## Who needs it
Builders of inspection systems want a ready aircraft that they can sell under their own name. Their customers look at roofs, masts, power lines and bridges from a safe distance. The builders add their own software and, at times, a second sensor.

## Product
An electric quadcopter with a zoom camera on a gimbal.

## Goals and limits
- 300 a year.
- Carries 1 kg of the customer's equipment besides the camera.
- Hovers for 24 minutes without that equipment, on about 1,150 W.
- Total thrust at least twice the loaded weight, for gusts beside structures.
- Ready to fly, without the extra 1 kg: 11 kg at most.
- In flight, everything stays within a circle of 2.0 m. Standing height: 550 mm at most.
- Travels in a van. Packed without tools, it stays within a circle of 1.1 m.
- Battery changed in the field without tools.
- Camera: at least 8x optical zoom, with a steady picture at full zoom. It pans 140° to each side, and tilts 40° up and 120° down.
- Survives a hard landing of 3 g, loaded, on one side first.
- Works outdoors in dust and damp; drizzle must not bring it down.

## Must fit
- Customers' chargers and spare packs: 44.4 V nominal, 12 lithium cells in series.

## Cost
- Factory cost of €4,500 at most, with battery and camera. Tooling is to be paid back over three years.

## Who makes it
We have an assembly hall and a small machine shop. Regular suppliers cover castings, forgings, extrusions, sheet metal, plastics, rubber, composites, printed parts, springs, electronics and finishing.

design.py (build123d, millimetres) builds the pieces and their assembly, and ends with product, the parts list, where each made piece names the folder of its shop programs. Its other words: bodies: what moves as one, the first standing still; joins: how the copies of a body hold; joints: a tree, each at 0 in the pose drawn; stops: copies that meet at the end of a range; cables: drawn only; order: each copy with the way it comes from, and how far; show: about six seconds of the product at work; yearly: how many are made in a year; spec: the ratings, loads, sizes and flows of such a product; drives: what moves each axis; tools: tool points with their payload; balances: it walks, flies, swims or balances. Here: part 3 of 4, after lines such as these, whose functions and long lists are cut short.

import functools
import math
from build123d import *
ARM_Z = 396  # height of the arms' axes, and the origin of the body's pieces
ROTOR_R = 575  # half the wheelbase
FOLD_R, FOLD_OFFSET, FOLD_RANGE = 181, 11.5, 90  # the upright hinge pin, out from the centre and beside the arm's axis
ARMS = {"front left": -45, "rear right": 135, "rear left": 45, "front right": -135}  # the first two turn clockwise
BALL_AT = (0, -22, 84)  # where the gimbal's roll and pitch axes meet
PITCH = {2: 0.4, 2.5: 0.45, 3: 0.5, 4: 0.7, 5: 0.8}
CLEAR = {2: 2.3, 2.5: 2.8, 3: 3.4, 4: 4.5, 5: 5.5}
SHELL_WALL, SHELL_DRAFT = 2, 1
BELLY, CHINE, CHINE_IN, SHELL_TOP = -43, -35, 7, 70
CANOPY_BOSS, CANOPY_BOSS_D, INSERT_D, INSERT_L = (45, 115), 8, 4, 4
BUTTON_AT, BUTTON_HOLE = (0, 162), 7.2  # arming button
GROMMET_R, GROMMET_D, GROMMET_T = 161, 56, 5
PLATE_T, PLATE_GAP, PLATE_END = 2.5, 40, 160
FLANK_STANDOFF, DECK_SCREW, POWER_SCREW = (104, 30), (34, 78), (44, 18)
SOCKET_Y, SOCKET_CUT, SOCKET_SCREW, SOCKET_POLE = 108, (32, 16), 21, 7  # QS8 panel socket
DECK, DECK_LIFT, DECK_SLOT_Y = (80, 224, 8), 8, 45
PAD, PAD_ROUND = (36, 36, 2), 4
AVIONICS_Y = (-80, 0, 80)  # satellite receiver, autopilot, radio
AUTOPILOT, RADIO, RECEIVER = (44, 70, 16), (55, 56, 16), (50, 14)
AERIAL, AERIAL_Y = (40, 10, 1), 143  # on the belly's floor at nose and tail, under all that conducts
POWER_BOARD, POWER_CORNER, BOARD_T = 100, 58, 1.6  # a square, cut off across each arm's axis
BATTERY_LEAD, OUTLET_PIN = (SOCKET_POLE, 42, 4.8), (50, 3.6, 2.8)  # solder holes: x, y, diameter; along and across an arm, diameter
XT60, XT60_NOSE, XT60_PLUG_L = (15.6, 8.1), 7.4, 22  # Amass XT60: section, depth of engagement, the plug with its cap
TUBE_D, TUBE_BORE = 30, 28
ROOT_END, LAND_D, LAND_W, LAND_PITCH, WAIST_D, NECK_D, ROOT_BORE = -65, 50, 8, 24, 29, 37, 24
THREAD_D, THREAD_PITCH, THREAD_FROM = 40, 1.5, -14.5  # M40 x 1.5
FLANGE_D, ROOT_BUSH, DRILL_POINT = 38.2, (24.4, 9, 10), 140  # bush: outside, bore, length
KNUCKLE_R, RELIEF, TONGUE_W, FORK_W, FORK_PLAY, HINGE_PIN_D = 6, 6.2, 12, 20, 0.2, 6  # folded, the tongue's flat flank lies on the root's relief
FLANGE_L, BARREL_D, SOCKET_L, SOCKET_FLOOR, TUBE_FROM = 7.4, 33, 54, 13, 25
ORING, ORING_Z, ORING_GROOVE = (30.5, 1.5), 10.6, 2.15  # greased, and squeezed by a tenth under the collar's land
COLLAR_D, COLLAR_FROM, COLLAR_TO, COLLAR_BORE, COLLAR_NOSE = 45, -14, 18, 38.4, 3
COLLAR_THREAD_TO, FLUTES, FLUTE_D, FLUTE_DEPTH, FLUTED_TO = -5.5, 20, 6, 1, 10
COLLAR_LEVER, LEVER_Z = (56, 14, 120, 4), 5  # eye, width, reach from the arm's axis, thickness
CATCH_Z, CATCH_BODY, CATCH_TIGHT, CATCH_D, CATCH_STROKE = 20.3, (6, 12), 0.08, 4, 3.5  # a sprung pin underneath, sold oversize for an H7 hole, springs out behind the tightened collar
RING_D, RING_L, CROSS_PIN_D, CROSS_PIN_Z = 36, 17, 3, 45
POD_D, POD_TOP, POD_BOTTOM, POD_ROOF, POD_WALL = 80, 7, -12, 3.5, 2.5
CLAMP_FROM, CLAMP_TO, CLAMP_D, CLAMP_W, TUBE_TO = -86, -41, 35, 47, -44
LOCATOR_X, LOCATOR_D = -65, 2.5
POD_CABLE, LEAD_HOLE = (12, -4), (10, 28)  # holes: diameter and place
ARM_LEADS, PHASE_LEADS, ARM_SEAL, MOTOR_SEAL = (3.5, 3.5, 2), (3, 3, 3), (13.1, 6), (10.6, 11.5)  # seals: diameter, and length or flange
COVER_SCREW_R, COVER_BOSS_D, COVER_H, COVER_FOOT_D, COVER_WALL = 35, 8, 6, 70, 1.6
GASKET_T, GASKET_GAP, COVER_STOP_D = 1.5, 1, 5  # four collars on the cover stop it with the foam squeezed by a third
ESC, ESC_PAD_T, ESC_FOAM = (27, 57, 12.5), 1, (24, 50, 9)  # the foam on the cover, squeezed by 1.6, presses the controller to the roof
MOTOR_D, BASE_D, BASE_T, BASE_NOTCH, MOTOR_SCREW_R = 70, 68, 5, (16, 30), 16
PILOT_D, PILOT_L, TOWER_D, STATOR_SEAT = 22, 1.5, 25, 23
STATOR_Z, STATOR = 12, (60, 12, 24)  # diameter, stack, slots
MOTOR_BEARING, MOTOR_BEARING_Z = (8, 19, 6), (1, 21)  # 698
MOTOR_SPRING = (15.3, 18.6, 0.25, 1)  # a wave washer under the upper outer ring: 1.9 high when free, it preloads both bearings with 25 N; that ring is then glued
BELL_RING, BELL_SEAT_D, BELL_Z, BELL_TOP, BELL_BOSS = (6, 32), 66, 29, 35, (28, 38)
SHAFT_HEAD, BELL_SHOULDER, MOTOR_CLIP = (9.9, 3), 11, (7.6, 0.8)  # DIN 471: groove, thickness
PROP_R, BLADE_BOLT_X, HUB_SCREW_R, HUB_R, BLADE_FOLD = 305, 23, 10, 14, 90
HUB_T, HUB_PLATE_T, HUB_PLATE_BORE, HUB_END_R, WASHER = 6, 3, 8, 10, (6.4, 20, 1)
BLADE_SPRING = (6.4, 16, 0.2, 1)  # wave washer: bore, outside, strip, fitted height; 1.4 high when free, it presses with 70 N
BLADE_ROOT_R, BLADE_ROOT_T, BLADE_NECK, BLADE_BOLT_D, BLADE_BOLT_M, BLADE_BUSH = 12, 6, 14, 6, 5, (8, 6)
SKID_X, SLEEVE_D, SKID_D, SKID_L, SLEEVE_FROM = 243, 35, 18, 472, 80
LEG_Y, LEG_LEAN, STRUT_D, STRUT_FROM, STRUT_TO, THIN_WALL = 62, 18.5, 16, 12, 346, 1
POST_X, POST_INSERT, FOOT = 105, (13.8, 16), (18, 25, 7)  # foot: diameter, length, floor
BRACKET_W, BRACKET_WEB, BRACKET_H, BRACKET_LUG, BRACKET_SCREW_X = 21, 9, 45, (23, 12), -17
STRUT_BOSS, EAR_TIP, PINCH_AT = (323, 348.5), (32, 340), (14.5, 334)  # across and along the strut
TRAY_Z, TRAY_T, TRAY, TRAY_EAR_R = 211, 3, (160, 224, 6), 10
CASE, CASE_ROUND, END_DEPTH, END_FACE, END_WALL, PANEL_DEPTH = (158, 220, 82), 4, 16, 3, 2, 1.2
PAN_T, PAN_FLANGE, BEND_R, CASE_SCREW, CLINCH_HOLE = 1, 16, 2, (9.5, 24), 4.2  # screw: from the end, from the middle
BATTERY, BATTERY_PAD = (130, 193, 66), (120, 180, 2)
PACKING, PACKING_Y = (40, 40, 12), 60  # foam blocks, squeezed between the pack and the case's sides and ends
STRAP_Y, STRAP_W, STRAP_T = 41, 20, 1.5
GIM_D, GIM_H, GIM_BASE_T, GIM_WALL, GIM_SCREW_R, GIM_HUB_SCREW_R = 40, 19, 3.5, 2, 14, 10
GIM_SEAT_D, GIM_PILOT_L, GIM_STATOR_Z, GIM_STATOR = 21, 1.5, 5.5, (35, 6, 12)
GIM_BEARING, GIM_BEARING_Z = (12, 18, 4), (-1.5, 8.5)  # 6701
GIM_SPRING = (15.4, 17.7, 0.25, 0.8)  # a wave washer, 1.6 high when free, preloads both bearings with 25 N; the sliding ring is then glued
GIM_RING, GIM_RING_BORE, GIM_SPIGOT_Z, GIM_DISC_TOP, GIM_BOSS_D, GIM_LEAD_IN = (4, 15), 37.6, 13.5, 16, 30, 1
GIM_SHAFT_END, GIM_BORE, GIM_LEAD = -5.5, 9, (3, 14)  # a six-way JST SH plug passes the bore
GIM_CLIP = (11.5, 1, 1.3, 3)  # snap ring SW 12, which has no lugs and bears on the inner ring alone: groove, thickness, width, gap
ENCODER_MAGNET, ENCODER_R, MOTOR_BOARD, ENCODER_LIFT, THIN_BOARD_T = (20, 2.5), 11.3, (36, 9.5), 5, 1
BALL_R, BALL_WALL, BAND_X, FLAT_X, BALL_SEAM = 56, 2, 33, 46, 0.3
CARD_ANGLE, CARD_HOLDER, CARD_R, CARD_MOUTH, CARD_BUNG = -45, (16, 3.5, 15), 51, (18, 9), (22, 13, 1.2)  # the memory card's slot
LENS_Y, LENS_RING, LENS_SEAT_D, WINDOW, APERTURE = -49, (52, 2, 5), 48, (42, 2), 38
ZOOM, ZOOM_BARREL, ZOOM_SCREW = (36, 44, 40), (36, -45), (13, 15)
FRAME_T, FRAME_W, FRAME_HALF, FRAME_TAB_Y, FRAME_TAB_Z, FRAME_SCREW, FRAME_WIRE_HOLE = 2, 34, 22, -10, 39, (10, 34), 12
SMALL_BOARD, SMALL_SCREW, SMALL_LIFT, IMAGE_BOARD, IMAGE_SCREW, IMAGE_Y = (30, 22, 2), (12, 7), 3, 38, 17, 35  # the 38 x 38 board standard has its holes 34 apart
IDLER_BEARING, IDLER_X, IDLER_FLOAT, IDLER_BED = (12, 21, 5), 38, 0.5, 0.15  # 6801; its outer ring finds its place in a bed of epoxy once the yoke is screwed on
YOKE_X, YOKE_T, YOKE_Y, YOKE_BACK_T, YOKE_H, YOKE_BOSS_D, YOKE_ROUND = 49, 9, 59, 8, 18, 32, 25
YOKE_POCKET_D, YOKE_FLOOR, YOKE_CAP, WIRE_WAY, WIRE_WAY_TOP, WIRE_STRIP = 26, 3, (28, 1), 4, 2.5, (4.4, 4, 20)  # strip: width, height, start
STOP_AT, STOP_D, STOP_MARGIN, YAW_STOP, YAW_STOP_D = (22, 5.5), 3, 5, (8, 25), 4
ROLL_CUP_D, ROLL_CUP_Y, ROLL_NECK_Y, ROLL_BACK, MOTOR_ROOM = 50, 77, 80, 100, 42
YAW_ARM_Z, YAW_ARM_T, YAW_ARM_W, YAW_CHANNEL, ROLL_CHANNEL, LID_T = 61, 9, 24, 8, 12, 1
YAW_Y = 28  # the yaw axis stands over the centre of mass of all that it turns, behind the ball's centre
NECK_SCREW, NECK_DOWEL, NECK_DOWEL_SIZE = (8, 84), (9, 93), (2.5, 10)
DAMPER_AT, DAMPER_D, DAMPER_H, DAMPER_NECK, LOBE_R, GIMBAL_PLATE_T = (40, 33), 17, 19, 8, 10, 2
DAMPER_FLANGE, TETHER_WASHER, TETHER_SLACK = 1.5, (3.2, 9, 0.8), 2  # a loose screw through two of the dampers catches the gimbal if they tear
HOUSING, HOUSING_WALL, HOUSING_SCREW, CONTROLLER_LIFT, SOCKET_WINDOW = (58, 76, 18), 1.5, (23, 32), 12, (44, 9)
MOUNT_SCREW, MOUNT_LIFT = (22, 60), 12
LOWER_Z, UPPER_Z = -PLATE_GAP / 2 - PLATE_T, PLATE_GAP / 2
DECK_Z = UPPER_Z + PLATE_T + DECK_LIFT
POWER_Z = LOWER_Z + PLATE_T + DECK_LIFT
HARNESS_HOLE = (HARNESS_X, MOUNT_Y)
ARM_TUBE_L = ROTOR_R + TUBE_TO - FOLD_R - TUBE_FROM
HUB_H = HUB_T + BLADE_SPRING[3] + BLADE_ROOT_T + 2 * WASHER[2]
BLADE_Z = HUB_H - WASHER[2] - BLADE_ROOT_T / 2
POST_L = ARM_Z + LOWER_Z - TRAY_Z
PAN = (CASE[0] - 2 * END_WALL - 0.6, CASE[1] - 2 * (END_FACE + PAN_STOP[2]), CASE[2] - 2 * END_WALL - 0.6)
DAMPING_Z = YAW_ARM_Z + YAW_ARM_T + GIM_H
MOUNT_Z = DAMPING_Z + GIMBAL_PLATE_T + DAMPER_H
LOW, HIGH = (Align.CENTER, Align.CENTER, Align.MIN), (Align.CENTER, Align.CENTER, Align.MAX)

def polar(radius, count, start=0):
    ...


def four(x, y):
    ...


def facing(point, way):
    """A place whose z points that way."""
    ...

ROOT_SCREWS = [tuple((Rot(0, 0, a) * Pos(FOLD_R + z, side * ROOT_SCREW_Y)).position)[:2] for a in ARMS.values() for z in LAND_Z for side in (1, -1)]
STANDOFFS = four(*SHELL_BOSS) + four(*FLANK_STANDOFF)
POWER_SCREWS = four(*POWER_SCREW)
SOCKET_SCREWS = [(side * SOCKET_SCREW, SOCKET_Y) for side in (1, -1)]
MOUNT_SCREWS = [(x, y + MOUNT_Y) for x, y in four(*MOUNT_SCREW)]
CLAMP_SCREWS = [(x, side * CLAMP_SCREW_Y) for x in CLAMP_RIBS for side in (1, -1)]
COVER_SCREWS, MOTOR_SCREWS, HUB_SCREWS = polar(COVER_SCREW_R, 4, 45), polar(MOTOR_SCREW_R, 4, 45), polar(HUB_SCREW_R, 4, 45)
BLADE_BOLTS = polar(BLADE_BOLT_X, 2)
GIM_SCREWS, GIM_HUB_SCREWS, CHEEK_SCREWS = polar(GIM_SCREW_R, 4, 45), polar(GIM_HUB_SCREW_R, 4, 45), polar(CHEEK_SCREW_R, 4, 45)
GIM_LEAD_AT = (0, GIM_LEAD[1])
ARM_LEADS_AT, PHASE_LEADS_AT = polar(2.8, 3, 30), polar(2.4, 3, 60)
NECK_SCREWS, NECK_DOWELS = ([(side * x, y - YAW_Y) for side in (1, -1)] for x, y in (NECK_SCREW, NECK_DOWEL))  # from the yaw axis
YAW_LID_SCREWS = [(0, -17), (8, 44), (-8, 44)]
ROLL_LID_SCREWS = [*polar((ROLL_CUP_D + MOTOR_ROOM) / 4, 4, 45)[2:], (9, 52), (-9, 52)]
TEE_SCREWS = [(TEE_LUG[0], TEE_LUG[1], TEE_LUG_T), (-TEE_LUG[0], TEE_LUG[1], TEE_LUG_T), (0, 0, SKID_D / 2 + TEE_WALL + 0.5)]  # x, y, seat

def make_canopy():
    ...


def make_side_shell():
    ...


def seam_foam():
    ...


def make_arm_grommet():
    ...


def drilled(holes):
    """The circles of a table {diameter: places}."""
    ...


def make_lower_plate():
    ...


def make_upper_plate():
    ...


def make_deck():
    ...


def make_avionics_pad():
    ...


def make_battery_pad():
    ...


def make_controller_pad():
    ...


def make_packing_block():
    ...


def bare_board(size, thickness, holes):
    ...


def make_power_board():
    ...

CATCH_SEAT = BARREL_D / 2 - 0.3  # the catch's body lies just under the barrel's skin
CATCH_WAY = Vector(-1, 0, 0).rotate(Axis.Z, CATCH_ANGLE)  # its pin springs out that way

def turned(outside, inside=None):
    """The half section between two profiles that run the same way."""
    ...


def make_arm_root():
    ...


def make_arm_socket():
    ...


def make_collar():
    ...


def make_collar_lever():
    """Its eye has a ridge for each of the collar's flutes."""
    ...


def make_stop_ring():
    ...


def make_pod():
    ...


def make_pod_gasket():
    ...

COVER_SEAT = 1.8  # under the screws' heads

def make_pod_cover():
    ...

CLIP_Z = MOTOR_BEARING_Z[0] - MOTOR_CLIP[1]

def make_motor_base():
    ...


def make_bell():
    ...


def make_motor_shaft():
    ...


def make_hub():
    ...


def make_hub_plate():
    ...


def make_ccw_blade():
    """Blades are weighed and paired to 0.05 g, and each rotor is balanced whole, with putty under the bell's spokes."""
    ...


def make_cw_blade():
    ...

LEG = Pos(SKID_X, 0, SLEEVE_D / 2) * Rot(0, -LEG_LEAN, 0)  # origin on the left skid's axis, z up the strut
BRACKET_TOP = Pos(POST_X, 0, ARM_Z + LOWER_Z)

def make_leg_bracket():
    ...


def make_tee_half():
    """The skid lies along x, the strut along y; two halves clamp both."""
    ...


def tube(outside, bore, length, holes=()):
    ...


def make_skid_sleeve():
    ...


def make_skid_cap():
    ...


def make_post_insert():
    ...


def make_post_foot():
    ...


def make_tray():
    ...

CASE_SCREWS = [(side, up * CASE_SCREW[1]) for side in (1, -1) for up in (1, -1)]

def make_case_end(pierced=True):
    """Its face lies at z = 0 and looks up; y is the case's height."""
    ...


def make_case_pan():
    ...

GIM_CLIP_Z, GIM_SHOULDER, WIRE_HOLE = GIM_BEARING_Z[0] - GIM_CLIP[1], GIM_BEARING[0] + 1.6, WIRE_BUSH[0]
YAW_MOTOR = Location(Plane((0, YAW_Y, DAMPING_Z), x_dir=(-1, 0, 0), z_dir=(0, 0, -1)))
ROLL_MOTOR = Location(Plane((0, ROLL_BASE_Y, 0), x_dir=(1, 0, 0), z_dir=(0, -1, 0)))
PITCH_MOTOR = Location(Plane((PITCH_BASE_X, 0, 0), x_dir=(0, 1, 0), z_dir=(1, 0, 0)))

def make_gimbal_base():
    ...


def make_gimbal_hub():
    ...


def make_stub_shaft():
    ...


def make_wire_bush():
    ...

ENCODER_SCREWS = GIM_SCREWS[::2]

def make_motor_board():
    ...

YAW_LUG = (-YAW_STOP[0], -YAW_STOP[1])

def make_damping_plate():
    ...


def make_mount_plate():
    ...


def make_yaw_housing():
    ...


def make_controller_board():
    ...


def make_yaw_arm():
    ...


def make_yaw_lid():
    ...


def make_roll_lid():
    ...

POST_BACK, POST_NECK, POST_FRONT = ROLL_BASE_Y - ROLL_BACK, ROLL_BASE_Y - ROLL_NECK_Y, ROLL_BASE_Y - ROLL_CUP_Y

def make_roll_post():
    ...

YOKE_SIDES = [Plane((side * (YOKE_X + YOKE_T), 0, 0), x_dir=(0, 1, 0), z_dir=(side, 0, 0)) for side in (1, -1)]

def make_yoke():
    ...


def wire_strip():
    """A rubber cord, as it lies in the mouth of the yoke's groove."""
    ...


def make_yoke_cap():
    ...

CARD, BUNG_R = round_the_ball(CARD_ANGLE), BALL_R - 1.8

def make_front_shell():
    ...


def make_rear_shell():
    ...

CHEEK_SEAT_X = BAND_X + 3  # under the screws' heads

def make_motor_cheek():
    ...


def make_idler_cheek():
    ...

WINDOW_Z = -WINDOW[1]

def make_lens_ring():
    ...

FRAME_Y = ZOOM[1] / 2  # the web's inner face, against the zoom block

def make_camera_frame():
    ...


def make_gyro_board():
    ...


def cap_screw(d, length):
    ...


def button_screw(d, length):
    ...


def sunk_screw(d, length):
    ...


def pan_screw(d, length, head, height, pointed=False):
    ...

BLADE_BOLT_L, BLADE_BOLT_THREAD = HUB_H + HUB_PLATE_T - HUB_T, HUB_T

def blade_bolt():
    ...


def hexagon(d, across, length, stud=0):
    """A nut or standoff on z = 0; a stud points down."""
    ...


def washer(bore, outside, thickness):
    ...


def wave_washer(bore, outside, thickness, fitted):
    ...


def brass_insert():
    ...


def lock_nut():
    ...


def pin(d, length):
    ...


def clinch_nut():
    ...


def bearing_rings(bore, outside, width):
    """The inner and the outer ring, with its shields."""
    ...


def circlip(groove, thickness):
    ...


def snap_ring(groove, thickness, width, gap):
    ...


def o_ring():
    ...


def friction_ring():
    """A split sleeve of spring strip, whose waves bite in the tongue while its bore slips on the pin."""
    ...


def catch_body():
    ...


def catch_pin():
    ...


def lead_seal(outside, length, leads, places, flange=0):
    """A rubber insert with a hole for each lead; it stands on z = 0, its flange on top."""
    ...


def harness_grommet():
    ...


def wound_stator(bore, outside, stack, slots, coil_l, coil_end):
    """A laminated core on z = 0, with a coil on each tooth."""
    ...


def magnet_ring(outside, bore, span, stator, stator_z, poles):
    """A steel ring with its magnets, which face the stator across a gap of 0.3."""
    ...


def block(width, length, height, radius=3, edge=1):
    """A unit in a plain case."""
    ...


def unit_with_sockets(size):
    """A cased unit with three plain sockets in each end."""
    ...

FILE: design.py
def receiver():
    with BuildPart() as puck:
        Cylinder(RECEIVER[0] / 2, RECEIVER[1], align=LOW)
        fillet(puck.edges().sort_by(Axis.Z)[-1], 5)
    return puck.part


def speed_controller():
    with BuildPart() as unit:
        add(block(*ESC, edge=0))
        fillet(unit.edges().group_by(Axis.Z)[0], 2)
    return unit.part


PLUG = (29, 13.5, 26)


def battery_socket():
    """QS8: its flange lies under z = 0."""
    with BuildPart() as socket:
        add(block(SOCKET_CUT[0] - 0.4, SOCKET_CUT[1] - 0.4, 9, 2, 0))
        with BuildSketch():
            SlotCenterToCenter(2 * SOCKET_SCREW, SOCKET_CUT[1] + 3)
            add(drilled({3: polar(SOCKET_SCREW, 2)}), mode=Mode.SUBTRACT)
        extrude(amount=-5)
        with Locations((0, 0, -5)):
            Box(*PLUG[:2], 10, align=LOW, mode=Mode.SUBTRACT)
    return socket.part


def battery_plug():
    with BuildPart() as plug:
        Box(*PLUG, align=HIGH)
        chamfer(plug.edges().filter_by(Axis.Z).group_by(Axis.X)[0], 2.5)  # the key
    return plug.part


def xt60_section(inset):
    """Its two cut corners are the key."""
    with BuildSketch(Plane.YZ) as section:
        with Locations((0, XT60[1] / 2)):
            Rectangle(XT60[0] - 2 * inset, XT60[1] - 2 * inset)
        chamfer(section.vertices().group_by(Axis.X)[0], 2.5 - inset / 2)
    return section.sketch


def arm_outlet():
    """It lies on z = 0 with its pins through the board, and its nose beyond x = 0."""
    pins = OUTLET_PIN[0] - POWER_CORNER
    with BuildPart() as outlet:
        extrude(xt60_section(0), 2 - pins, dir=(-1, 0, 0))
        extrude(xt60_section(1), XT60_NOSE, dir=(1, 0, 0))
        with Locations((pins, OUTLET_PIN[1]), (pins, -OUTLET_PIN[1])):
            Cylinder(OUTLET_PIN[2] / 2 - 0.05, BOARD_T + 1.5, align=HIGH)
    return outlet.part


def arm_plug():
    with BuildPart() as plug:
        extrude(xt60_section(0), XT60_PLUG_L, dir=(1, 0, 0))
        extrude(xt60_section(1), XT60_NOSE, dir=(1, 0, 0), mode=Mode.SUBTRACT)
    return plug.part


def arming_button():
    with BuildPart() as button:
        revolve(turned([(6, -19), (6, -14), (9.5, -14), (9.5, -SHELL_WALL), (7, -SHELL_WALL), (7, 3), (4, 3), (4, 7)]), Axis.Z)
    return button.part


def battery():
    with BuildPart() as pack:
        Box(*BATTERY, align=LOW)
        fillet(pack.edges(), 4)
    return pack.part


def strap():
    """Round the tray and the case, with its buckle; z = 0 is the tray's top."""
    top = (CASE[2] + PAN[2]) / 2
    inside = [(TRAY[0] / 2, -TRAY_T), (TRAY[0] / 2, 0), (PAN[0] / 2, top)]
    with BuildPart() as band:
        with BuildSketch(Plane.XZ) as loop:
            room = Polygon(*inside, *[(-x, z) for x, z in inside[::-1]], align=None)
            offset(amount=STRAP_T)
            add(room, mode=Mode.SUBTRACT)
        extrude(amount=STRAP_W / 2, both=True)
        with Locations((PAN[0] / 2 - 18, 0, top + STRAP_T)):
            add(block(32, STRAP_W + 8, 9, 4, 2))
    return band.part


def damper():
    with BuildPart() as piece:
        top = DAMPER_H / 2
        with BuildSketch(Plane.XZ):
            with BuildLine():
                Polyline((6, top), (DAMPER_NECK / 2, top), (DAMPER_NECK / 2, top + GIMBAL_PLATE_T), (6, top + GIMBAL_PLATE_T), (5.5, top + GIMBAL_PLATE_T + DAMPER_FLANGE), (2, top + GIMBAL_PLATE_T + DAMPER_FLANGE), (2, top - 2), (4.5, top - 2))
                mirror(about=Plane.XZ)
                ThreePointArc((6, top), (DAMPER_D / 2, 0), (6, -top))
                ThreePointArc((4.5, top - 2), (DAMPER_D / 2 - 2, 0), (4.5, 2 - top))
            make_face()
        revolve(axis=Axis.Z)
    return piece.part


def zoom_block():
    with BuildPart() as zoom:
        Box(*ZOOM)
        chamfer(zoom.edges().filter_by(Axis.Y), 2)
        with Locations(facing((0, ZOOM_BARREL[1], 0), (0, 1, 0))):
            Cylinder(ZOOM_BARREL[0] / 2 - 0.2, -ZOOM_BARREL[1], align=LOW)
            Cylinder(OBJECTIVE_D / 2, 4, align=LOW, mode=Mode.SUBTRACT)
        with Locations(*[facing((x, FRAME_Y, z), (0, 1, 0)) for x, z in four(*ZOOM_SCREW)]):
            Hole(1, 6)
    return zoom.part


OBJECTIVE_D = 31


def objective():
    with BuildPart() as lens:
        with BuildSketch(Plane.XZ):
            with BuildLine():
                Polyline((0, 0), (0, -4), (OBJECTIVE_D / 2, -4), (OBJECTIVE_D / 2, -2.5))
                TangentArc((0, 0), (OBJECTIVE_D / 2, -2.5), tangent=(1, 0))
            make_face()
        revolve(axis=Axis.Z)
    return lens.part


def window():
    with BuildPart() as glass:
        Cylinder(WINDOW[0] / 2, WINDOW[1], align=LOW)
    return glass.part


def card_holder():
    """A push-push holder with its card; its mouth is at z = 0."""
    with BuildPart() as holder:
        Box(*CARD_HOLDER, align=HIGH)
        Box(11, 0.8, 1, align=LOW)
    return holder.part


def card_bung():
    with BuildPart() as bung:
        add(block(*CARD_BUNG, 3.8, 0.5))
        with BuildSketch():
            RectangleRounded(CARD_MOUTH[0] + 0.4, CARD_MOUTH[1] + 0.4, 2.2)
        extrude(amount=-1.8)
    return bung.part


def module_board(size, holes, chip, sockets):
    """A bought board with its main chip and its sockets."""
    with BuildPart() as board:
        add(bare_board(size, THIN_BOARD_T, {CLEAR[2]: holes}))
        with Locations((0, 0, THIN_BOARD_T)):
            Box(*chip, align=LOW)
            with PolarLocations(size[1] / 2 - 2.5, sockets, 90):
                Box(4, 12, 2.5, align=LOW)
    return board.part


# ---------------------------------------------------------------- Where each copy lies
UP, DOWN, FORWARD, BACK, LEFT, RIGHT = (0, 0, 1), (0, 0, -1), (0, -1, 0), (0, 1, 0), (1, 0, 0), (-1, 0, 0)
OVER = Rot(180, 0, 0)


def at(points, z, turn=Location()):
    return [Pos(x, y, z) * turn for x, y in points]


def on(frames, *places):
    """Each place in each frame."""
    return [frame * place for frame in frames for place in places or [Location()]]


def lifted(*heights):
    return [Pos(0, 0, z) for z in heights]


BODY = [Pos(0, 0, ARM_Z)]
ARM_FRAMES = on(BODY, *[Rot(0, 0, a) for a in ARMS.values()])
FOLDS = on(ARM_FRAMES, Location(Plane((FOLD_R, 0, 0), x_dir=UP, z_dir=LEFT)))
CATCHES = on(FOLDS, facing(CATCH_WAY * CATCH_SEAT + (0, 0, CATCH_Z), CATCH_WAY))
OUTLETS = on(ARM_FRAMES, Pos(POWER_CORNER, 0, POWER_Z + BOARD_T))
PODS = on(ARM_FRAMES, Pos(ROTOR_R, 0, 0))
MOTORS = on(PODS, Pos(0, 0, POD_TOP))
PROPS = on(MOTORS, Pos(0, 0, BELL_BOSS[1]) * Rot(0, 0, 90))
BLADES = on(PROPS, *[Rot(0, 0, a) * Pos(BLADE_BOLT_X, 0, BLADE_Z) for a in (0, 180)])
SIDES = [Location(), Rot(0, 0, 180)]
LEGS = on(SIDES, *[Pos(0, y, 0) * LEG for y in (-LEG_Y, LEG_Y)])
BRACKETS = on(SIDES, *[Pos(0, y, 0) * BRACKET_TOP for y in (-LEG_Y, LEG_Y)])
TEE_SIDES = [Location(Plane((0, 0, 0), x_dir=(0, side, 0), z_dir=(side, 0, 0))) for side in (1, -1)]
SKIDS = on(SIDES, LEG * Location(Plane((0, 0, 0), x_dir=(1, 0, 0), z_dir=(0, 1, 0))))
SKID_ENDS = on(SKIDS, Location(), OVER)
CASE_ENDS = on(SIDES, Location(Plane((0, -CASE[1] / 2, TRAY_Z + CASE[2] / 2), x_dir=(1, 0, 0), z_dir=FORWARD)))
PAN_Z = TRAY_Z + (CASE[2] - PAN[2]) / 2
PACK_Z = PAN_Z + PAN_T + BATTERY_PAD[2]
PACKINGS = [*[facing((side * (PAN[0] / 2 - PAN_T), y, PACK_Z + BATTERY[2] / 2), (-side, 0, 0)) for side in (1, -1) for y in (-PACKING_Y, PACKING_Y)],
            *[facing((0, end * (CASE[1] / 2 - END_FACE), PACK_Z + BATTERY[2] / 2), (0, -end, 0)) for end in (-1, 1)]]
GIMBAL = [Pos(*BALL_AT)]
MOUNT = on(GIMBAL, Pos(0, YAW_Y, 0))
GIM_MOTORS = on(GIMBAL, YAW_MOTOR, ROLL_MOTOR, PITCH_MOTOR)
ENCODER_Z = -GIM_WALL - ENCODER_LIFT - THIN_BOARD_T
STUB = on(GIMBAL, Location(Plane((-YOKE_X, 0, 0), x_dir=(0, 1, 0), z_dir=RIGHT)))
LENS = on(GIMBAL, facing((0, LENS_Y, 0), FORWARD))
FRAME_BACK = on(GIMBAL, Location(Plane((0, FRAME_Y + FRAME_T, 0), x_dir=(1, 0, 0), z_dir=BACK)))
IMAGE_SEAT = on(GIMBAL, Location(Plane((0, IMAGE_Y, 0), x_dir=(1, 0, 0), z_dir=FORWARD)))
FRAME_LEGS = on(GIMBAL, *[Rot(0, a, 0) * Pos(0, SMALL_SCREW[1], FRAME_HALF + FRAME_T) for a in (0, 180)])
HOUSING_Z = DAMPING_Z + GIMBAL_PLATE_T
TETHERS = on(MOUNT, *at(four(*DAMPER_AT)[::2], MOUNT_Z + GIMBAL_PLATE_T + DAMPER_FLANGE))
TETHER_END = -DAMPER_H - 2 * (GIMBAL_PLATE_T + DAMPER_FLANGE) - TETHER_SLACK - TETHER_WASHER[2]
ACROSS = facing((0, 0, 0), LEFT)

def copies(piece, places):
    return [place * piece for place in places]


if __name__ == "__main__":
    m3x6, m3x8, m25x8, m2x5 = cap_screw(3, 6), cap_screw(3, 8), cap_screw(2.5, 8), pan_screw(2, 5, 4, 1.6)
    motor_inner, motor_outer = bearing_rings(*MOTOR_BEARING)
    gimbal_inner, gimbal_outer = bearing_rings(*GIM_BEARING)
    idler_inner, idler_outer = bearing_rings(*IDLER_BEARING)
    centred = (Align.CENTER,) * 3
    arm_tube = tube(TUBE_D, TUBE_BORE, ARM_TUBE_L, [(Pos(0, 0, CROSS_PIN_Z - TUBE_FROM) * ACROSS, CROSS_PIN_D, centred), (facing((0, 0, ARM_TUBE_L + LOCATOR_X - TUBE_TO), RIGHT), LOCATOR_D + 0.2, LOW)])
    skid_tube = tube(SKID_D, SKID_D - 2 * THIN_WALL, SKID_L, [(Pos(0, 0, SKID_L / 2 + y) * ACROSS, CLEAR[3], centred) for y in (LEG_Y, -LEG_Y)])
    assembly = Compound(children=[
        *copies(make_side_shell(), BODY),  # Side shell
        *copies(seam_foam(), BODY),  # Seam foam
        *copies(block(*AERIAL, 1, 0), on(BODY, *at(polar(AERIAL_Y, 2, 90), BELLY + SHELL_WALL))),  # Aerial
        *copies(make_canopy(), BODY),  # Canopy
        *copies(brass_insert(), on(BODY, *at(four(*CANOPY_BOSS), UPPER_Z + PLATE_T, OVER))),  # Canopy insert
        *copies(m3x6, on(BODY, *at(four(*CANOPY_BOSS), UPPER_Z, OVER))),  # Canopy screw
        *copies(make_lower_plate(), on(BODY, *lifted(LOWER_Z))),  # Lower plate
        *copies(harness_grommet(), on(BODY, Pos(*HARNESS_HOLE, LOWER_Z + PLATE_T))),  # Harness grommet
        *copies(make_upper_plate(), on(BODY, *lifted(UPPER_Z))),  # Upper plate
        *copies(hexagon(3, 5.5, PLATE_GAP), on(BODY, *at(STANDOFFS, -PLATE_GAP / 2))),  # Plate standoff
        *copies(cap_screw(3, 10), on(BODY, *at(STANDOFFS[:4], LOWER_Z - SHELL_WALL, OVER))),  # Shell screw
        *copies(m3x8, on(BODY, *at(STANDOFFS[4:] + ROOT_SCREWS, LOWER_Z, OVER))),  # Lower screw
        *copies(button_screw(3, 8), on(BODY, *at(STANDOFFS + ROOT_SCREWS, UPPER_Z + PLATE_T))),  # Upper screw
        *copies(arming_button(), on(BODY, *at([BUTTON_AT], BELLY, OVER))),  # Arming button
        *copies(hexagon(7, 10, 1.8), on(BODY, *at([BUTTON_AT], BELLY, OVER))),  # Button nut
        *copies(battery_socket(), on(BODY, Pos(0, SOCKET_Y, LOWER_Z))),  # Battery socket
        *copies(m3x6, on(BODY, *at(SOCKET_SCREWS, LOWER_Z + PLATE_T))),  # Socket screw
        *copies(battery_plug(), on(BODY, Pos(0, SOCKET_Y, LOWER_Z + 5))),  # Battery plug
        *copies(hexagon(3, 5.5, DECK_LIFT), on(BODY, *at(POWER_SCREWS, POWER_Z - DECK_LIFT), *at(four(*DECK_SCREW), DECK_Z - DECK_LIFT))),  # Board standoff
        *copies(m3x6, on(BODY, *at(POWER_SCREWS, LOWER_Z, OVER), *at(four(*DECK_SCREW), UPPER_Z, OVER))),  # Standoff screw
        *copies(make_power_board(), on(BODY, *lifted(POWER_Z))),  # Power board
        *copies(cap_screw(3, 5), on(BODY, *at(POWER_SCREWS, POWER_Z + BOARD_T))),  # Power board screw
        *copies(arm_outlet(), OUTLETS),  # Arm outlet
        *copies(arm_plug(), OUTLETS),  # Arm plug
        *copies(make_deck(), on(BODY, *lifted(DECK_Z))),  # Deck
        *copies(m3x6, on(BODY, *at(four(*DECK_SCREW), DECK_Z + PLATE_T))),  # Deck screw
        *copies(make_avionics_pad(), on(BODY, *at([(0, y) for y in AVIONICS_Y], DECK_Z + PLATE_T))),  # Avionics pad
        *copies(receiver(), on(BODY, Pos(0, AVIONICS_Y[0], DECK_Z + PLATE_T + PAD[2]))),  # Satellite receiver
        *copies(unit_with_sockets(AUTOPILOT), on(BODY, Pos(0, AVIONICS_Y[1], DECK_Z + PLATE_T + PAD[2]))),  # Autopilot
        *copies(unit_with_sockets(RADIO), on(BODY, Pos(0, AVIONICS_Y[2], DECK_Z + PLATE_T + PAD[2]))),  # Radio

        *copies(make_arm_root(), FOLDS),  # Arm root
        *copies(tube(*ROOT_BUSH), on(FOLDS, *lifted(ROOT_END + 1))),  # Root bush
        *copies(make_arm_grommet(), on(FOLDS, *lifted(GROMMET_R - FOLD_R))),  # Arm grommet
        *copies(pin(HINGE_PIN_D, FORK_W), on(FOLDS, Pos(-FORK_W / 2, -FOLD_OFFSET, 0) * ACROSS)),  # Hinge pin
        *copies(friction_ring(), on(FOLDS, Pos(0, -FOLD_OFFSET, 0) * ACROSS)),  # Friction ring
        *copies(make_arm_socket(), FOLDS),  # Arm socket
        *copies(o_ring(), on(FOLDS, *lifted(ORING_Z + ORING_GROOVE / 2))),  # Collar O-ring
        *copies(make_collar_lever(), on(FOLDS, Pos(0, 0, LEVER_Z) * Rot(0, 0, 90))),  # Collar lever
        *copies(make_collar(), FOLDS),  # Collar
        *copies(catch_body(), CATCHES),  # Catch body
        *copies(catch_pin(), CATCHES),  # Catch pin
        *copies(make_stop_ring(), on(FOLDS, *lifted(SOCKET_L - RING_L))),  # Stop ring
        *copies(arm_tube, on(FOLDS, *lifted(TUBE_FROM))),  # Arm tube
        *copies(tube(CROSS_PIN_D, CROSS_PIN_D - 1.2, RING_D - 1), on(FOLDS, Pos(0.5 - RING_D / 2, 0, CROSS_PIN_Z) * ACROSS)),  # Cross pin

        *copies(make_pod(), PODS),  # Pod
        *copies(lead_seal(*ARM_SEAL, ARM_LEADS, ARM_LEADS_AT), on(PODS, Location(Plane((TUBE_TO, 0, POD_CABLE[1]), x_dir=BACK, z_dir=LEFT)))),  # Arm lead seal
        *copies(lead_seal(MOTOR_SEAL[0], POD_ROOF, PHASE_LEADS, PHASE_LEADS_AT, MOTOR_SEAL[1]), on(PODS, Pos(LEAD_HOLE[1], 0, POD_TOP - POD_ROOF))),  # Motor lead seal
        *copies(button_screw(3, 20), on(PODS, *at(CLAMP_SCREWS, -POD_BOTTOM))),  # Clamp screw
        *copies(button_screw(LOCATOR_D, 4), on(PODS, Pos(LOCATOR_X, 0, -CLAMP_D / 2) * OVER)),  # Locating screw
        *copies(block(*ESC[:2], ESC_PAD_T, edge=0), on(PODS, *lifted(POD_TOP - POD_ROOF - ESC_PAD_T))),  # Thermal pad
        *copies(speed_controller(), on(PODS, *lifted(POD_TOP - POD_ROOF - ESC_PAD_T - ESC[2]))),  # Speed controller
        *copies(make_pod_gasket(), on(PODS, *lifted(POD_BOTTOM - GASKET_T))),  # Pod gasket
        *copies(make_pod_cover(), on(PODS, *lifted(POD_BOTTOM - GASKET_GAP))),  # Pod cover
        *copies(make_controller_pad(), on(PODS, *lifted(POD_BOTTOM - GASKET_GAP - COVER_H + COVER_WALL))),  # Controller pad
        *copies(m25x8, on(PODS, *at(COVER_SCREWS, POD_BOTTOM - GASKET_GAP - COVER_SEAT, OVER))),  # Cover screw
        *copies(make_motor_base(), MOTORS),  # Motor base
        *copies(sunk_screw(4, 8), on(MOTORS, *at(MOTOR_SCREWS, -POD_ROOF, OVER))),  # Motor screw
        *copies(wound_stator(STATOR_SEAT + 0.05, *STATOR, 10, 3), on(MOTORS, *lifted(STATOR_Z))),  # Motor stator
        *copies(motor_outer, on(MOTORS, *lifted(*MOTOR_BEARING_Z))),  # Motor bearing outer
        *copies(motor_inner, on(MOTORS, *lifted(*MOTOR_BEARING_Z))),  # Motor bearing inner
        *copies(wave_washer(*MOTOR_SPRING), on(MOTORS, *lifted(MOTOR_BEARING_Z[1] - MOTOR_SPRING[3]))),  # Motor spring
        *copies(make_motor_shaft(), MOTORS),  # Motor shaft
        *copies(circlip(*MOTOR_CLIP), on(MOTORS, *lifted(CLIP_Z))),  # Motor circlip
        *copies(make_bell(), on(MOTORS, Rot(0, 0, 90))),  # Bell
        *copies(magnet_ring(MOTOR_D, BELL_SEAT_D, BELL_RING, STATOR, STATOR_Z, 28), MOTORS),  # Motor magnet ring
        *copies(make_hub(), PROPS),  # Hub
        *copies(make_hub_plate(), on(PROPS, *lifted(HUB_H))),  # Hub plate
        *copies(button_screw(3, 25), on(PROPS, *at(HUB_SCREWS, HUB_H + HUB_PLATE_T))),  # Hub screw
        *copies(blade_bolt(), on(PROPS, *at(BLADE_BOLTS, HUB_T))),  # Blade bolt
        *copies(wave_washer(*BLADE_SPRING), on(PROPS, *at(BLADE_BOLTS, HUB_T))),  # Blade spring
        *copies(washer(*WASHER), on(PROPS, *at(BLADE_BOLTS, HUB_T + BLADE_SPRING[3]), *at(BLADE_BOLTS, HUB_H - WASHER[2]))),  # Blade washer
        *copies(make_cw_blade(), BLADES[:4]),  # CW blade
        *copies(make_ccw_blade(), BLADES[4:]),  # CCW blade
        *copies(tube(BLADE_BUSH[0], BLADE_BOLT_D + 0.05, BLADE_BUSH[1]), on(BLADES, *lifted(-BLADE_BUSH[1] / 2))),  # Blade bush

        *copies(make_leg_bracket(), BRACKETS),  # Leg bracket
        *copies(button_screw(4, 10), on(BRACKETS, Pos(BRACKET_SCREW_X, 0, PLATE_T))),  # Bracket screw
        *copies(cap_screw(3, 10), on(LEGS, facing((PINCH_AT[0], BRACKET_WEB / 2, PINCH_AT[1]), BACK))),  # Pinch screw
        *copies(tube(STRUT_D, STRUT_D - 2 * THIN_WALL, STRUT_TO - STRUT_FROM), on(LEGS, *lifted(STRUT_FROM))),  # Strut
        *copies(make_tee_half(), on(LEGS, *TEE_SIDES)),  # Tee half
        *copies(button_screw(3, 14), on(on(LEGS, TEE_SIDES[0]), *[Pos(*p) for p in TEE_SCREWS[:2]])),  # Tee screw
        *copies(button_screw(3, 30), on(LEGS, TEE_SIDES[0] * Pos(*TEE_SCREWS[2]))),  # Skid screw
        *copies(lock_nut(), on(on(LEGS, TEE_SIDES[1]), *[Pos(*p) for p in TEE_SCREWS])),  # Tee nut
        *copies(skid_tube, on(SKIDS, *lifted(-SKID_L / 2))),  # Skid tube
        *copies(make_skid_sleeve(), on(SKID_ENDS, *lifted(SLEEVE_FROM))),  # Skid sleeve
        *copies(make_skid_cap(), on(SKID_ENDS, *lifted(SKID_L / 2))),  # Skid cap
        *copies(tube(STRUT_D, STRUT_D - 2 * THIN_WALL, POST_L), on(BRACKETS, *lifted(-POST_L))),  # Post
        *copies(make_post_insert(), on(BRACKETS, Location(), Pos(0, 0, -POST_L) * OVER)),  # Post insert
        *copies(button_screw(5, 12), on(BRACKETS, *lifted(PLATE_T))),  # Post screw
        *copies(make_post_foot(), on(BRACKETS, *lifted(-POST_L - TRAY_T))),  # Post foot
        *copies(cap_screw(5, 20), on(BRACKETS, Pos(0, 0, -POST_L - TRAY_T - FOOT[2]) * OVER)),  # Foot screw
        *copies(make_tray(), lifted(TRAY_Z)),  # Tray
        *copies(make_case_pan(), lifted(PAN_Z)),  # Case pan
        *copies(make_case_end(), CASE_ENDS),  # Case end
        *copies(clinch_nut(), on(CASE_ENDS, *[facing((side * (PAN[0] / 2 - PAN_T), y, -CASE_SCREW[0]), (-side, 0, 0)) for side, y in CASE_SCREWS])),  # Case nut
        *copies(button_screw(3, 6), on(CASE_ENDS, *[facing((side * (CASE[0] / 2 - 0.04), y, -CASE_SCREW[0]), (side, 0, 0)) for side, y in CASE_SCREWS])),  # Case screw
        *copies(make_battery_pad(), lifted(PAN_Z + PAN_T)),  # Battery pad
        *copies(make_packing_block(), PACKINGS),  # Packing block
        *copies(battery(), lifted(PACK_Z)),  # Battery
        *copies(strap(), at(polar(STRAP_Y, 2, 90), TRAY_Z)),  # Strap

        *copies(sunk_screw(3, 8), at(MOUNT_SCREWS, TRAY_Z)),  # Tray screw
        *copies(hexagon(3, 5.5, MOUNT_LIFT), on(MOUNT, *at(four(*MOUNT_SCREW), MOUNT_Z + GIMBAL_PLATE_T))),  # Mount standoff
        *copies(m3x6, on(MOUNT, *at(four(*MOUNT_SCREW), MOUNT_Z, OVER))),  # Mount screw
        *copies(make_mount_plate(), on(MOUNT, *lifted(MOUNT_Z))),  # Mount plate
        *copies(damper(), on(MOUNT, *at(four(*DAMPER_AT), MOUNT_Z - DAMPER_H / 2))),  # Damper
        *copies(cap_screw(3, 35), on(TETHERS, *lifted(TETHER_WASHER[2]))),  # Tether screw
        *copies(washer(*TETHER_WASHER), on(TETHERS, *lifted(0, TETHER_END))),  # Tether washer
        *copies(lock_nut(), on(TETHERS, Pos(0, 0, TETHER_END) * OVER)),  # Tether nut
        *copies(make_damping_plate(), on(MOUNT, *lifted(DAMPING_Z))),  # Damping plate
        *copies(make_yaw_housing(), on(MOUNT, *lifted(HOUSING_Z))),  # Yaw housing
        *copies(tube(5, 2.7, CONTROLLER_LIFT), on(MOUNT, *at(four(*HOUSING_SCREW), HOUSING_Z))),  # Controller spacer
        *copies(make_controller_board(), on(MOUNT, *lifted(HOUSING_Z + CONTROLLER_LIFT))),  # Controller board
        *copies(cap_screw(2.5, 20), on(MOUNT, *at(four(*HOUSING_SCREW), DAMPING_Z, OVER))),  # Housing screw
        *copies(hexagon(3, 5.5, 8), on(MOUNT, Pos(*YAW_LUG, DAMPING_Z - 8))),  # Yaw stop lug
        *copies(m3x6, on(MOUNT, Pos(*YAW_LUG, HOUSING_Z))),  # Lug screw
        *copies(make_gimbal_base(), GIM_MOTORS),  # Gimbal base
        *copies(wound_stator(GIM_SEAT_D + 0.05, *GIM_STATOR, 4, 1.5), on(GIM_MOTORS, *lifted(GIM_STATOR_Z))),  # Gimbal stator
        *copies(gimbal_outer, on(GIM_MOTORS, *lifted(*GIM_BEARING_Z))),  # Gimbal bearing outer
        *copies(gimbal_inner, on(GIM_MOTORS, *lifted(*GIM_BEARING_Z))),  # Gimbal bearing inner
        *copies(wave_washer(*GIM_SPRING), on(GIM_MOTORS, *lifted(GIM_BEARING_Z[1] - GIM_SPRING[3]))),  # Gimbal spring
        *copies(make_gimbal_hub(), GIM_MOTORS),  # Gimbal hub
        *copies(magnet_ring(GIM_D, GIM_RING_BORE, GIM_RING, GIM_STATOR, GIM_STATOR_Z, 14), GIM_MOTORS),  # Gimbal magnet ring
        *copies(snap_ring(*GIM_CLIP), on(GIM_MOTORS, *lifted(GIM_CLIP_Z))),  # Gimbal circlip
        *copies(tube(ENCODER_MAGNET[0], GIM_BEARING[0] + 0.05, ENCODER_MAGNET[1]), on(GIM_MOTORS, *lifted(GIM_CLIP_Z - ENCODER_MAGNET[1]))),  # Encoder magnet
        *copies(tube(GIM_LEAD[0] + 0.3, 2, GIM_WALL + GIM_BASE_T), on(GIM_MOTORS, Pos(*GIM_LEAD_AT, -GIM_WALL))),  # Lead sleeve
        *copies(cap_screw(2.5, 5), on(GIM_MOTORS, *at(GIM_SCREWS[1::2], -GIM_WALL, OVER))),  # Gimbal base screw
        *copies(hexagon(2.5, 5, ENCODER_LIFT, 5), on(GIM_MOTORS, *at(ENCODER_SCREWS, -GIM_WALL, OVER))),  # Encoder standoff
        *copies(make_motor_board(), on(GIM_MOTORS, *lifted(ENCODER_Z))),  # Motor board
        *copies(button_screw(2.5, 4), on(GIM_MOTORS, *at(ENCODER_SCREWS, ENCODER_Z, OVER))),  # Encoder screw
        *copies(m25x8, on(GIM_MOTORS, *at(GIM_HUB_SCREWS, GIM_H + YOKE_FLOOR)) + on(STUB, *at(GIM_HUB_SCREWS, YOKE_FLOOR))),  # Gimbal hub screw
        *copies(make_wire_bush(), on(GIM_MOTORS, *lifted(GIM_H + YOKE_FLOOR)) + on(STUB, *lifted(YOKE_FLOOR))),  # Wire bush
        *copies(make_yaw_arm(), on(MOUNT, *lifted(YAW_ARM_Z))),  # Yaw arm
        *copies(pin(YAW_STOP_D, 20), on(MOUNT, Pos(*YAW_STOP, YAW_ARM_Z + 3))),  # Yaw stop pin
        *copies(make_yaw_lid(), on(MOUNT, *lifted(YAW_ARM_Z - LID_T))),  # Yaw lid
        *copies(make_roll_post(), GIM_MOTORS[1:2]),  # Roll post
        *copies(cap_screw(2.5, 16), on(MOUNT, *at(NECK_SCREWS, YAW_ARM_Z + YAW_ARM_T))),  # Neck screw
        *copies(pin(*NECK_DOWEL_SIZE), on(MOUNT, *at(NECK_DOWELS, YAW_ARM_Z - NECK_DOWEL_SIZE[1] / 2))),  # Neck dowel
        *copies(make_roll_lid(), on(GIM_MOTORS[1:2], *lifted(POST_BACK - LID_T))),  # Roll lid
        *copies(m2x5, on(MOUNT, *at(YAW_LID_SCREWS, YAW_ARM_Z - LID_T, OVER)) + on(GIM_MOTORS[1:2], *at(ROLL_LID_SCREWS, POST_BACK - LID_T, OVER))),  # Lid screw
        *copies(make_yoke(), GIMBAL),  # Yoke
        *copies(make_yoke_cap(), on(GIMBAL, *map(Location, YOKE_SIDES))),  # Yoke cap
        *copies(wire_strip(), on(GIMBAL, *[Pos(0, 0, (WIRE_STRIP[1] - YOKE_H) / 2) * Rot(0, a, 0) for a in (0, 180)])),  # Wire strip
        *copies(pin(STOP_D, 20), on(GIMBAL, facing((STOP_AT[0], ROLL_NECK_Y - 20.5, STOP_AT[1]), BACK))),  # Roll stop pin
        *copies(pin(STOP_D, 12), on(GIMBAL, facing((1.6 - FLAT_X, *STOP_AT), RIGHT))),  # Pitch stop pin
        *copies(make_stub_shaft(), STUB),  # Stub shaft
        *copies(idler_inner, on(STUB, *lifted(IDLER_X - YOKE_X))),  # Idler bearing inner
        *copies(idler_outer, on(STUB, *lifted(IDLER_X - YOKE_X))),  # Idler bearing outer
        *copies(make_front_shell(), GIMBAL),  # Front shell
        *copies(make_rear_shell(), GIMBAL),  # Rear shell
        *copies(make_motor_cheek(), GIMBAL),  # Motor cheek
        *copies(make_idler_cheek(), GIMBAL),  # Idler cheek
        *copies(pan_screw(2.2, 9.5, 4.2, 1.8, True), on(GIMBAL, *[facing((side * CHEEK_SEAT_X, y, z), (side, 0, 0)) for side in (1, -1) for y, z in CHEEK_SCREWS])),  # Cheek screw
        *copies(make_lens_ring(), LENS),  # Lens ring
        *copies(window(), on(LENS, *lifted(WINDOW_Z))),  # Lens window
        *copies(make_camera_frame(), GIMBAL),  # Camera frame
        *copies(pan_screw(2.2, 6.5, 4.2, 1.8, True), on(GIMBAL, *[facing((x, FRAME_TAB_Y + FRAME_T, z), BACK) for x, z in four(*FRAME_SCREW)])),  # Frame screw
        *copies(zoom_block(), GIMBAL),  # Zoom block
        *copies(objective(), on(GIMBAL, facing((0, ZOOM_BARREL[1], 0), FORWARD))),  # Objective
        *copies(pan_screw(2, 6, 4, 1.6), on(FRAME_BACK, *at(four(*ZOOM_SCREW), 0))),  # Zoom screw
        *copies(module_board((IMAGE_BOARD, IMAGE_BOARD, 2), four(IMAGE_SCREW, IMAGE_SCREW), (16, 16, 4), 4), IMAGE_SEAT),  # Image board
        *copies(pan_screw(2.2, 6.5, 4.2, 1.8, True), on(IMAGE_SEAT, *at(four(IMAGE_SCREW, IMAGE_SCREW), THIN_BOARD_T))),  # Image screw
        *copies(card_holder(), on(GIMBAL, CARD * Pos(0, 0, CARD_R))),  # Card holder
        *copies(card_bung(), on(GIMBAL, CARD * Pos(0, 0, BUNG_R))),  # Card bung
        *copies(tube(4, 2.2, SMALL_LIFT), on(FRAME_LEGS, *at(polar(SMALL_SCREW[0], 2), 0))),  # Board spacer
        *copies(make_gyro_board(), on(FRAME_LEGS[:1], *lifted(SMALL_LIFT))),  # Gyro board
        *copies(module_board(SMALL_BOARD, polar(SMALL_SCREW[0], 2), (7, 7, 1), 2), on(FRAME_LEGS[1:], *lifted(SMALL_LIFT))),  # Zoom board
        *copies(pan_screw(2, 6, 4, 1.6), on(FRAME_LEGS, *at(polar(SMALL_SCREW[0], 2), SMALL_LIFT + THIN_BOARD_T))),  # Board screw
    ])


# ---------------------------------------------------------------- The product
BLACK, SHELL_GREY, CARBON = "#2c2c2e anodised aluminium", "#47474a plastic", "#27272a plastic"
AL, LAMINATE = "aluminium 6061-T6", "phenolic laminate"


def made(name, material, finish, **more):
    return {name: {"folder": name.lower().replace(" ", "_"), "material": material, "finish": finish, **more}}


def unit(bought, material, finish, grams, **more):
    return {"bought": bought, "material": material, "finish": finish, "grams": grams, **more}


def standard(bought, *names, finish="blackened steel"):
    return {name: {"bought": bought, "finish": finish} for name in names}


def thread(male, d, start, end, pitch=None):
    start, end = ([0, 0, p] if isinstance(p, (int, float)) else list(p) for p in (start, end))
    return {"male": male, "d": d, "pitch": pitch or PITCH[d], "from": start, "to": end}


def standoff(d, length, grams, stud=0, material="brass"):
    if stud:
        return unit(f"male-female hexagon standoff M{d} x {length} + {stud}, {material}", material, material, grams, threads=[thread(False, d, length, 0.8), thread(True, d, 0, -stud)])
    return unit(f"hexagon standoff M{d} x {length}, female-female, {material}", material, material, grams, threads=[thread(False, d, 0, length)])


def dowel(d, length):
    return unit(f"hardened dowel pin {d} m6 x {length}, steel, ISO 8734", "hardened steel, 60 HRC", "ground steel", round(0.00617 * d * d * length, 2))


def carbon_tube(d, length):
    """The tube's maker cuts it to length and drills its cross holes."""
    return unit(f"carbon fibre tube {d} x {d - 2 * THIN_WALL}, {length:g} long", "carbon fibre", CARBON, round(math.pi * (d - THIN_WALL) * THIN_WALL * length * 0.00155))


ROTOR_MOTOR = "frameless brushless outrunner motor 6012, 24N28P, 150 KV, 50 V, 17 A steady, 40 A peak, 1500 W, stator and magnet ring"
GIMBAL_MOTOR = "frameless brushless gimbal motor 3506, 12N14P, 12 V, 14 ohm, 0.12 N m, stator and magnet ring"
CATCH = "press-in spring plunger 6 x 12, pin 4, stroke 3.5, 4 to 10 N"
THIN_BEARING = "ball bearing 6701 ZZ, 12 x 18 x 4"
ZOOM_UNIT = "10x zoom camera block, 5.15 to 47.38 mm, 4 MP, 5 V 1.5 W"
PIECES = {
    **made("Canopy", "PC-ABS", SHELL_GREY), **made("Side shell", "PC-ABS", SHELL_GREY), **made("Arm grommet", "rubber EPDM", "black rubber"),
    **made("Lower plate", LAMINATE, CARBON), **made("Upper plate", LAMINATE, CARBON), **made("Deck", LAMINATE, CARBON), **made("Tray", LAMINATE, CARBON),
    **made("Avionics pad", "foam", "black foam"), **made("Battery pad", "foam", "black foam"), **made("Controller pad", "foam", "black foam"), **made("Packing block", "foam", "black foam"),
    **made("Arm root", AL, BLACK, threads=[thread(True, THREAD_D, THREAD_FROM, -RELIEF, THREAD_PITCH)]), **made("Arm socket", AL, BLACK), **made("Stop ring", AL, BLACK),
    **made("Collar", AL, BLACK, threads=[thread(False, THREAD_D, COLLAR_FROM, COLLAR_THREAD_TO, THREAD_PITCH)]), **made("Collar lever", "aluminium 5052-H32", BLACK),
    **made("Pod", AL, BLACK), **made("Pod cover", "PC", "#2c2c2e plastic"), **made("Pod gasket", "foam", "black foam"),  # closed-cell EPDM
    **made("Motor base", AL, BLACK), **made("Bell", AL, BLACK), **made("Motor shaft", "stainless steel 303", "stainless steel"),
    **made("Hub", AL, BLACK), **made("Hub plate", AL, BLACK),
    **made("CW blade", "PA6-GF30", "#58585c plastic"), **made("CCW blade", "PA6-GF30", "#58585c plastic"),
    **made("Leg bracket", AL, BLACK), **made("Tee half", "PA6-GF30", "#2c2c2e plastic"), **made("Skid sleeve", "foam", "#3c3c3e foam"), **made("Skid cap", "rubber EPDM", "#3c3c3e rubber"),
    **made("Post insert", AL, "aluminium"), **made("Post foot", AL, BLACK), **made("Case pan", "aluminium 5052-H32", "#3c3c3e paint"), **made("Case end", "ABS V0", SHELL_GREY),
    **made("Mount plate", LAMINATE, CARBON), **made("Damping plate", LAMINATE, CARBON), **made("Yaw housing", AL, BLACK),
    **made("Gimbal base", AL, BLACK), **made("Gimbal hub", AL, BLACK), **made("Stub shaft", AL, BLACK), **made("Wire bush", "acetal (POM)", "black plastic"),
    **made("Yaw arm", AL, BLACK), **made("Roll post", AL, BLACK), **made("Yoke", AL, BLACK), **made("Lens ring", AL, BLACK),
    **made("Yaw lid", "aluminium 5052-H32", BLACK), **made("Roll lid", "aluminium 5052-H32", BLACK), **made("Yoke cap", "aluminium 5052-H32", BLACK),
    **made("Front shell", "PA12", "#404043 paint"), **made("Rear shell", "PA12", "#404043 paint"), **made("Motor cheek", "PA12", "#404043 paint"), **made("Idler cheek", "PA12", "#404043 paint"),

    **made("Camera frame", "aluminium 5052-H32", "aluminium"),
    **made("Power board", "FR4", "green"), **made("Controller board", "FR4", "green"), **made("Motor board", "FR4", "green"), **made("Gyro board", "FR4", "green"),

    # Screws in metal are set with medium threadlocker, the tees and tethers with lock nuts
    **standard("ISO4762 M3x5", "Power board screw"), **standard("ISO4762 M3x6", "Canopy screw", "Socket screw", "Standoff screw", "Deck screw", "Mount screw", "Lug screw"),
    **standard("ISO4762 M3x8", "Lower screw"), **standard("ISO4762 M3x10", "Shell screw", "Pinch screw"), **standard("ISO4762 M5x20", "Foot screw"),
    **standard("ISO4762 M3x35", "Tether screw"), **standard("ISO4762 M2.5x5", "Gimbal base screw"), **standard("ISO4762 M2.5x8", "Cover screw", "Gimbal hub screw"),
    **standard("ISO4762 M2.5x16", "Neck screw"), **standard("ISO4762 M2.5x20", "Housing screw"), **standard("ISO7380 M2.5x4", "Encoder screw", "Locating screw"),
    **standard("ISO7380 M3x6", "Case screw"), **standard("ISO7380 M3x8", "Upper screw"), **standard("ISO7380 M3x14", "Tee screw"), **standard("ISO7380 M3x20", "Clamp screw"),
    **standard("ISO7380 M3x25", "Hub screw", finish="stainless steel"), **standard("ISO7380 M3x30", "Skid screw"), **standard("ISO7380 M4x10", "Bracket screw"), **standard("ISO7380 M5x12", "Post screw"),
    **standard("ISO10642 M3x8", "Tray screw"), **standard("ISO10642 M4x8", "Motor screw"), **standard("ISO10511 M3", "Tee nut", "Tether nut"),
    **standard("ISO7045 M2x5", "Lid screw"), **standard("ISO7045 M2x6", "Board screw", "Zoom screw"),
    **standard("TAPPING 2.2x9.5", "Cheek screw"), **standard("TAPPING 2.2x6.5", "Frame screw", "Image screw"), **standard("INSERT M3x4", "Canopy insert", finish="brass"),
    **standard("CLINCH M3", "Case nut", finish="steel"), **standard("ORING 30.5x1.5", "Collar O-ring", finish="black rubber"),
    **standard("BEARING 698", "Motor bearing inner", "Motor bearing outer", finish="steel"),
    **standard("BEARING 6801", "Idler bearing inner", "Idler bearing outer", finish="steel"),

    "Plate standoff": standoff(3, PLATE_GAP, 2.2, material="aluminium"), "Board standoff": standoff(3, DECK_LIFT, 1.3), "Mount standoff": standoff(3, MOUNT_LIFT, 1.9),
    "Yaw stop lug": standoff(3, 8, 1.3), "Encoder standoff": standoff(2.5, ENCODER_LIFT, 0.9, 5),
    "Yaw stop pin": dowel(YAW_STOP_D, 20), "Roll stop pin": dowel(STOP_D, 20), "Pitch stop pin": dowel(STOP_D, 12), "Neck dowel": dowel(*NECK_DOWEL_SIZE), "Hinge pin": dowel(HINGE_PIN_D, FORK_W),
    "Friction ring": unit("tolerance ring 6 x 7.5 x 12, for a friction hinge, 3 N m", "spring steel", "bright steel", 0.5),
    "Catch body": unit(CATCH, "stainless steel", "stainless steel", 1.4), "Catch pin": unit(CATCH, "stainless steel", "stainless steel", 0.6),
    "Gimbal bearing inner": unit(THIN_BEARING, "steel", "steel", 1.3), "Gimbal bearing outer": unit(THIN_BEARING, "steel", "steel", 1.8),
    "Tether washer": unit("large washer ISO7093 M3, 9 x 0.8", "steel", "blackened steel", 0.35),
    "Controller spacer": unit("aluminium spacer 2.7 x 5 x 12", "aluminium", "aluminium", 0.45), "Board spacer": unit("nylon spacer sleeve 2.2 x 4 x 3", "PA6", "white plastic", 0.03),
    "Arm tube": carbon_tube(TUBE_D, ARM_TUBE_L), "Strut": carbon_tube(STRUT_D, STRUT_TO - STRUT_FROM), "Post": carbon_tube(STRUT_D, POST_L), "Skid tube": carbon_tube(SKID_D, SKID_L),
    "Arming button": unit("panel push button 7 mm, momentary, 0.5 A", "PA6", "red plastic", 3, threads=[thread(True, 7, -SHELL_WALL, 3, 0.75)]),
    "Button nut": unit("panel nut M7 x 0.75", "brass", "nickel", 0.6, threads=[thread(False, 7, 0, 1.8, 0.75)]),
    "Root bush": unit("slit rubber cable bush 24 x 9 x 10", "rubber EPDM", "black rubber", 4.5),
    "Arm lead seal": unit("three-hole sealing insert for a 12 mm hole, 6 long", "rubber EPDM", "black rubber", 0.7),
    "Motor lead seal": unit("flanged three-hole sealing insert for a 10 mm hole, 3.5 long", "rubber EPDM", "black rubber", 0.4),
    "Harness grommet": unit("rubber grommet for a 12 mm hole, bore 8, 2.5 mm panel", "rubber EPDM", "black rubber", 0.6),
    "Seam foam": unit("self-adhesive closed-cell foam tape 1.5 x 1.5, 1020 long", "foam", "black foam", 0.4),
    "Wire strip": unit("sponge rubber cord 4.4 x 4, 64 long", "rubber EPDM", "black rubber", 0.5), "Card bung": unit("rubber port bung for an 18 x 9 opening", "rubber EPDM", "black rubber", 0.7),
    "Lead sleeve": unit("silicone cable bush for a 3 mm hole, bore 2, 5.5 long", "silicone", "black rubber", 0.03),
    "Cross pin": unit("spring pin ISO 8752 3 x 35", "spring steel", "blackened steel", 1.2),
    "Motor circlip": unit("shaft circlip DIN 471 8 x 0.8, groove 7.6 x 0.9", "spring steel", "blackened spring steel", 0.16, flexible=True),
    "Gimbal circlip": unit("lugless snap ring for shafts SW 12, 1.3 x 1, groove 11.5 x 1.1", "spring steel", "blackened spring steel", 0.35, flexible=True),
    "Blade bolt": unit("low-head shoulder screw 6 x 12, M5", "stainless steel", "stainless steel", 4.7, threads=[thread(True, BLADE_BOLT_M, 0, -BLADE_BOLT_THREAD)]),
    "Blade washer": unit("acetal washer 6.4 x 20 x 1", "acetal", "#303030 plastic", 0.4), "Blade bush": unit("wrapped composite bush 6 x 8 x 6", "steel", "bright steel", 1),
    "Blade spring": unit("wave spring washer 6.4 x 16 x 0.2, for 6 mm shaft, 70 N", "spring steel", "bright steel", 0.27, flexible=True),
    "Motor spring": unit("wave spring washer for bearing 698, 18.6 x 15.3 x 0.25, 25 N", "spring steel", "bright steel", 0.17, flexible=True),
    "Gimbal spring": unit("wave spring washer for bearing 6701, 17.7 x 15.4 x 0.25, 25 N", "spring steel", "bright steel", 0.12, flexible=True),
    "Motor stator": unit(ROTOR_MOTOR, "copper", "copper", 135), "Motor magnet ring": unit(ROTOR_MOTOR, "steel", "#38383a paint", 80),
    "Gimbal stator": unit(GIMBAL_MOTOR, "copper", "copper", 20), "Gimbal magnet ring": unit(GIMBAL_MOTOR, "steel", "#2c2c2e paint", 18),
    "Encoder magnet": unit("ring magnet 20 x 12 x 2.5, N52, magnetised across", "NdFeB", "nickel", 3.7),
    "Speed controller": unit("potted brushless speed controller, 12S, 50 V, 50 A, PWM and CAN", "aluminium", "black plastic", 42),
    "Thermal pad": unit("thermal pad 27 x 57 x 1", "silicone", "#8fb4d8 rubber", 3),
    "Autopilot": unit("autopilot module with two inertial sensors, compass and barometer, 5 V 2.5 W", "aluminium", "#d06a1e paint", 60),
    "Satellite receiver": unit("GNSS receiver module with patch aerial and compass, 5 V 0.5 W", "ABS", "black plastic", 32),
    "Radio": unit("video and control radio module with two aerial sockets, 12 V 4 W", "aluminium", "#202022 paint", 74),
    "Aerial": unit("self-adhesive flat dipole aerial 40 x 10, 2.4 GHz, with coaxial lead", "FR4", "black plastic", 2),
    "Arm outlet": unit("XT60PW-F board socket, 60 A", "PA6", "#e0b020 plastic", 3.5), "Arm plug": unit("XT60H-M plug with cap, 60 A", "PA6", "#e0b020 plastic", 4.5),
    "Battery": unit("high-density semi-solid lithium polymer battery 12S, 44.4 V, 15 Ah, 10C, with protection board, 150 A fuse and thermistor", "lithium polymer", "#242426 plastic", 2750),
    "Battery socket": unit("QS8 panel socket, 150 A", "PA6", "black plastic", 22, threads=[thread(False, 3, (x, y, 0), (x, y, -5)) for x, y in polar(SOCKET_SCREW, 2)]),
    "Battery plug": unit("QS8-S anti-spark plug, 150 A", "PA6", "black plastic", 20),
    "Strap": unit("webbing battery strap 20 x 550 with cam buckle", "fabric", "#2a2a2c fabric", 18),
    "Damper": unit("silicone damper ball 17 x 19, neck 8", "silicone", "#38383a rubber", 2.2),
    "Lens window": unit("coated glass window 42 x 2", "glass", "clear", 7),
    "Zoom block": unit(ZOOM_UNIT, "PC", "black plastic", 85, threads=[thread(False, 2, (x, FRAME_Y, z), (x, FRAME_Y - 6, z)) for x, z in four(*ZOOM_SCREW)]),
    "Objective": unit(ZOOM_UNIT, "glass", "#7a1418 plastic", 8),
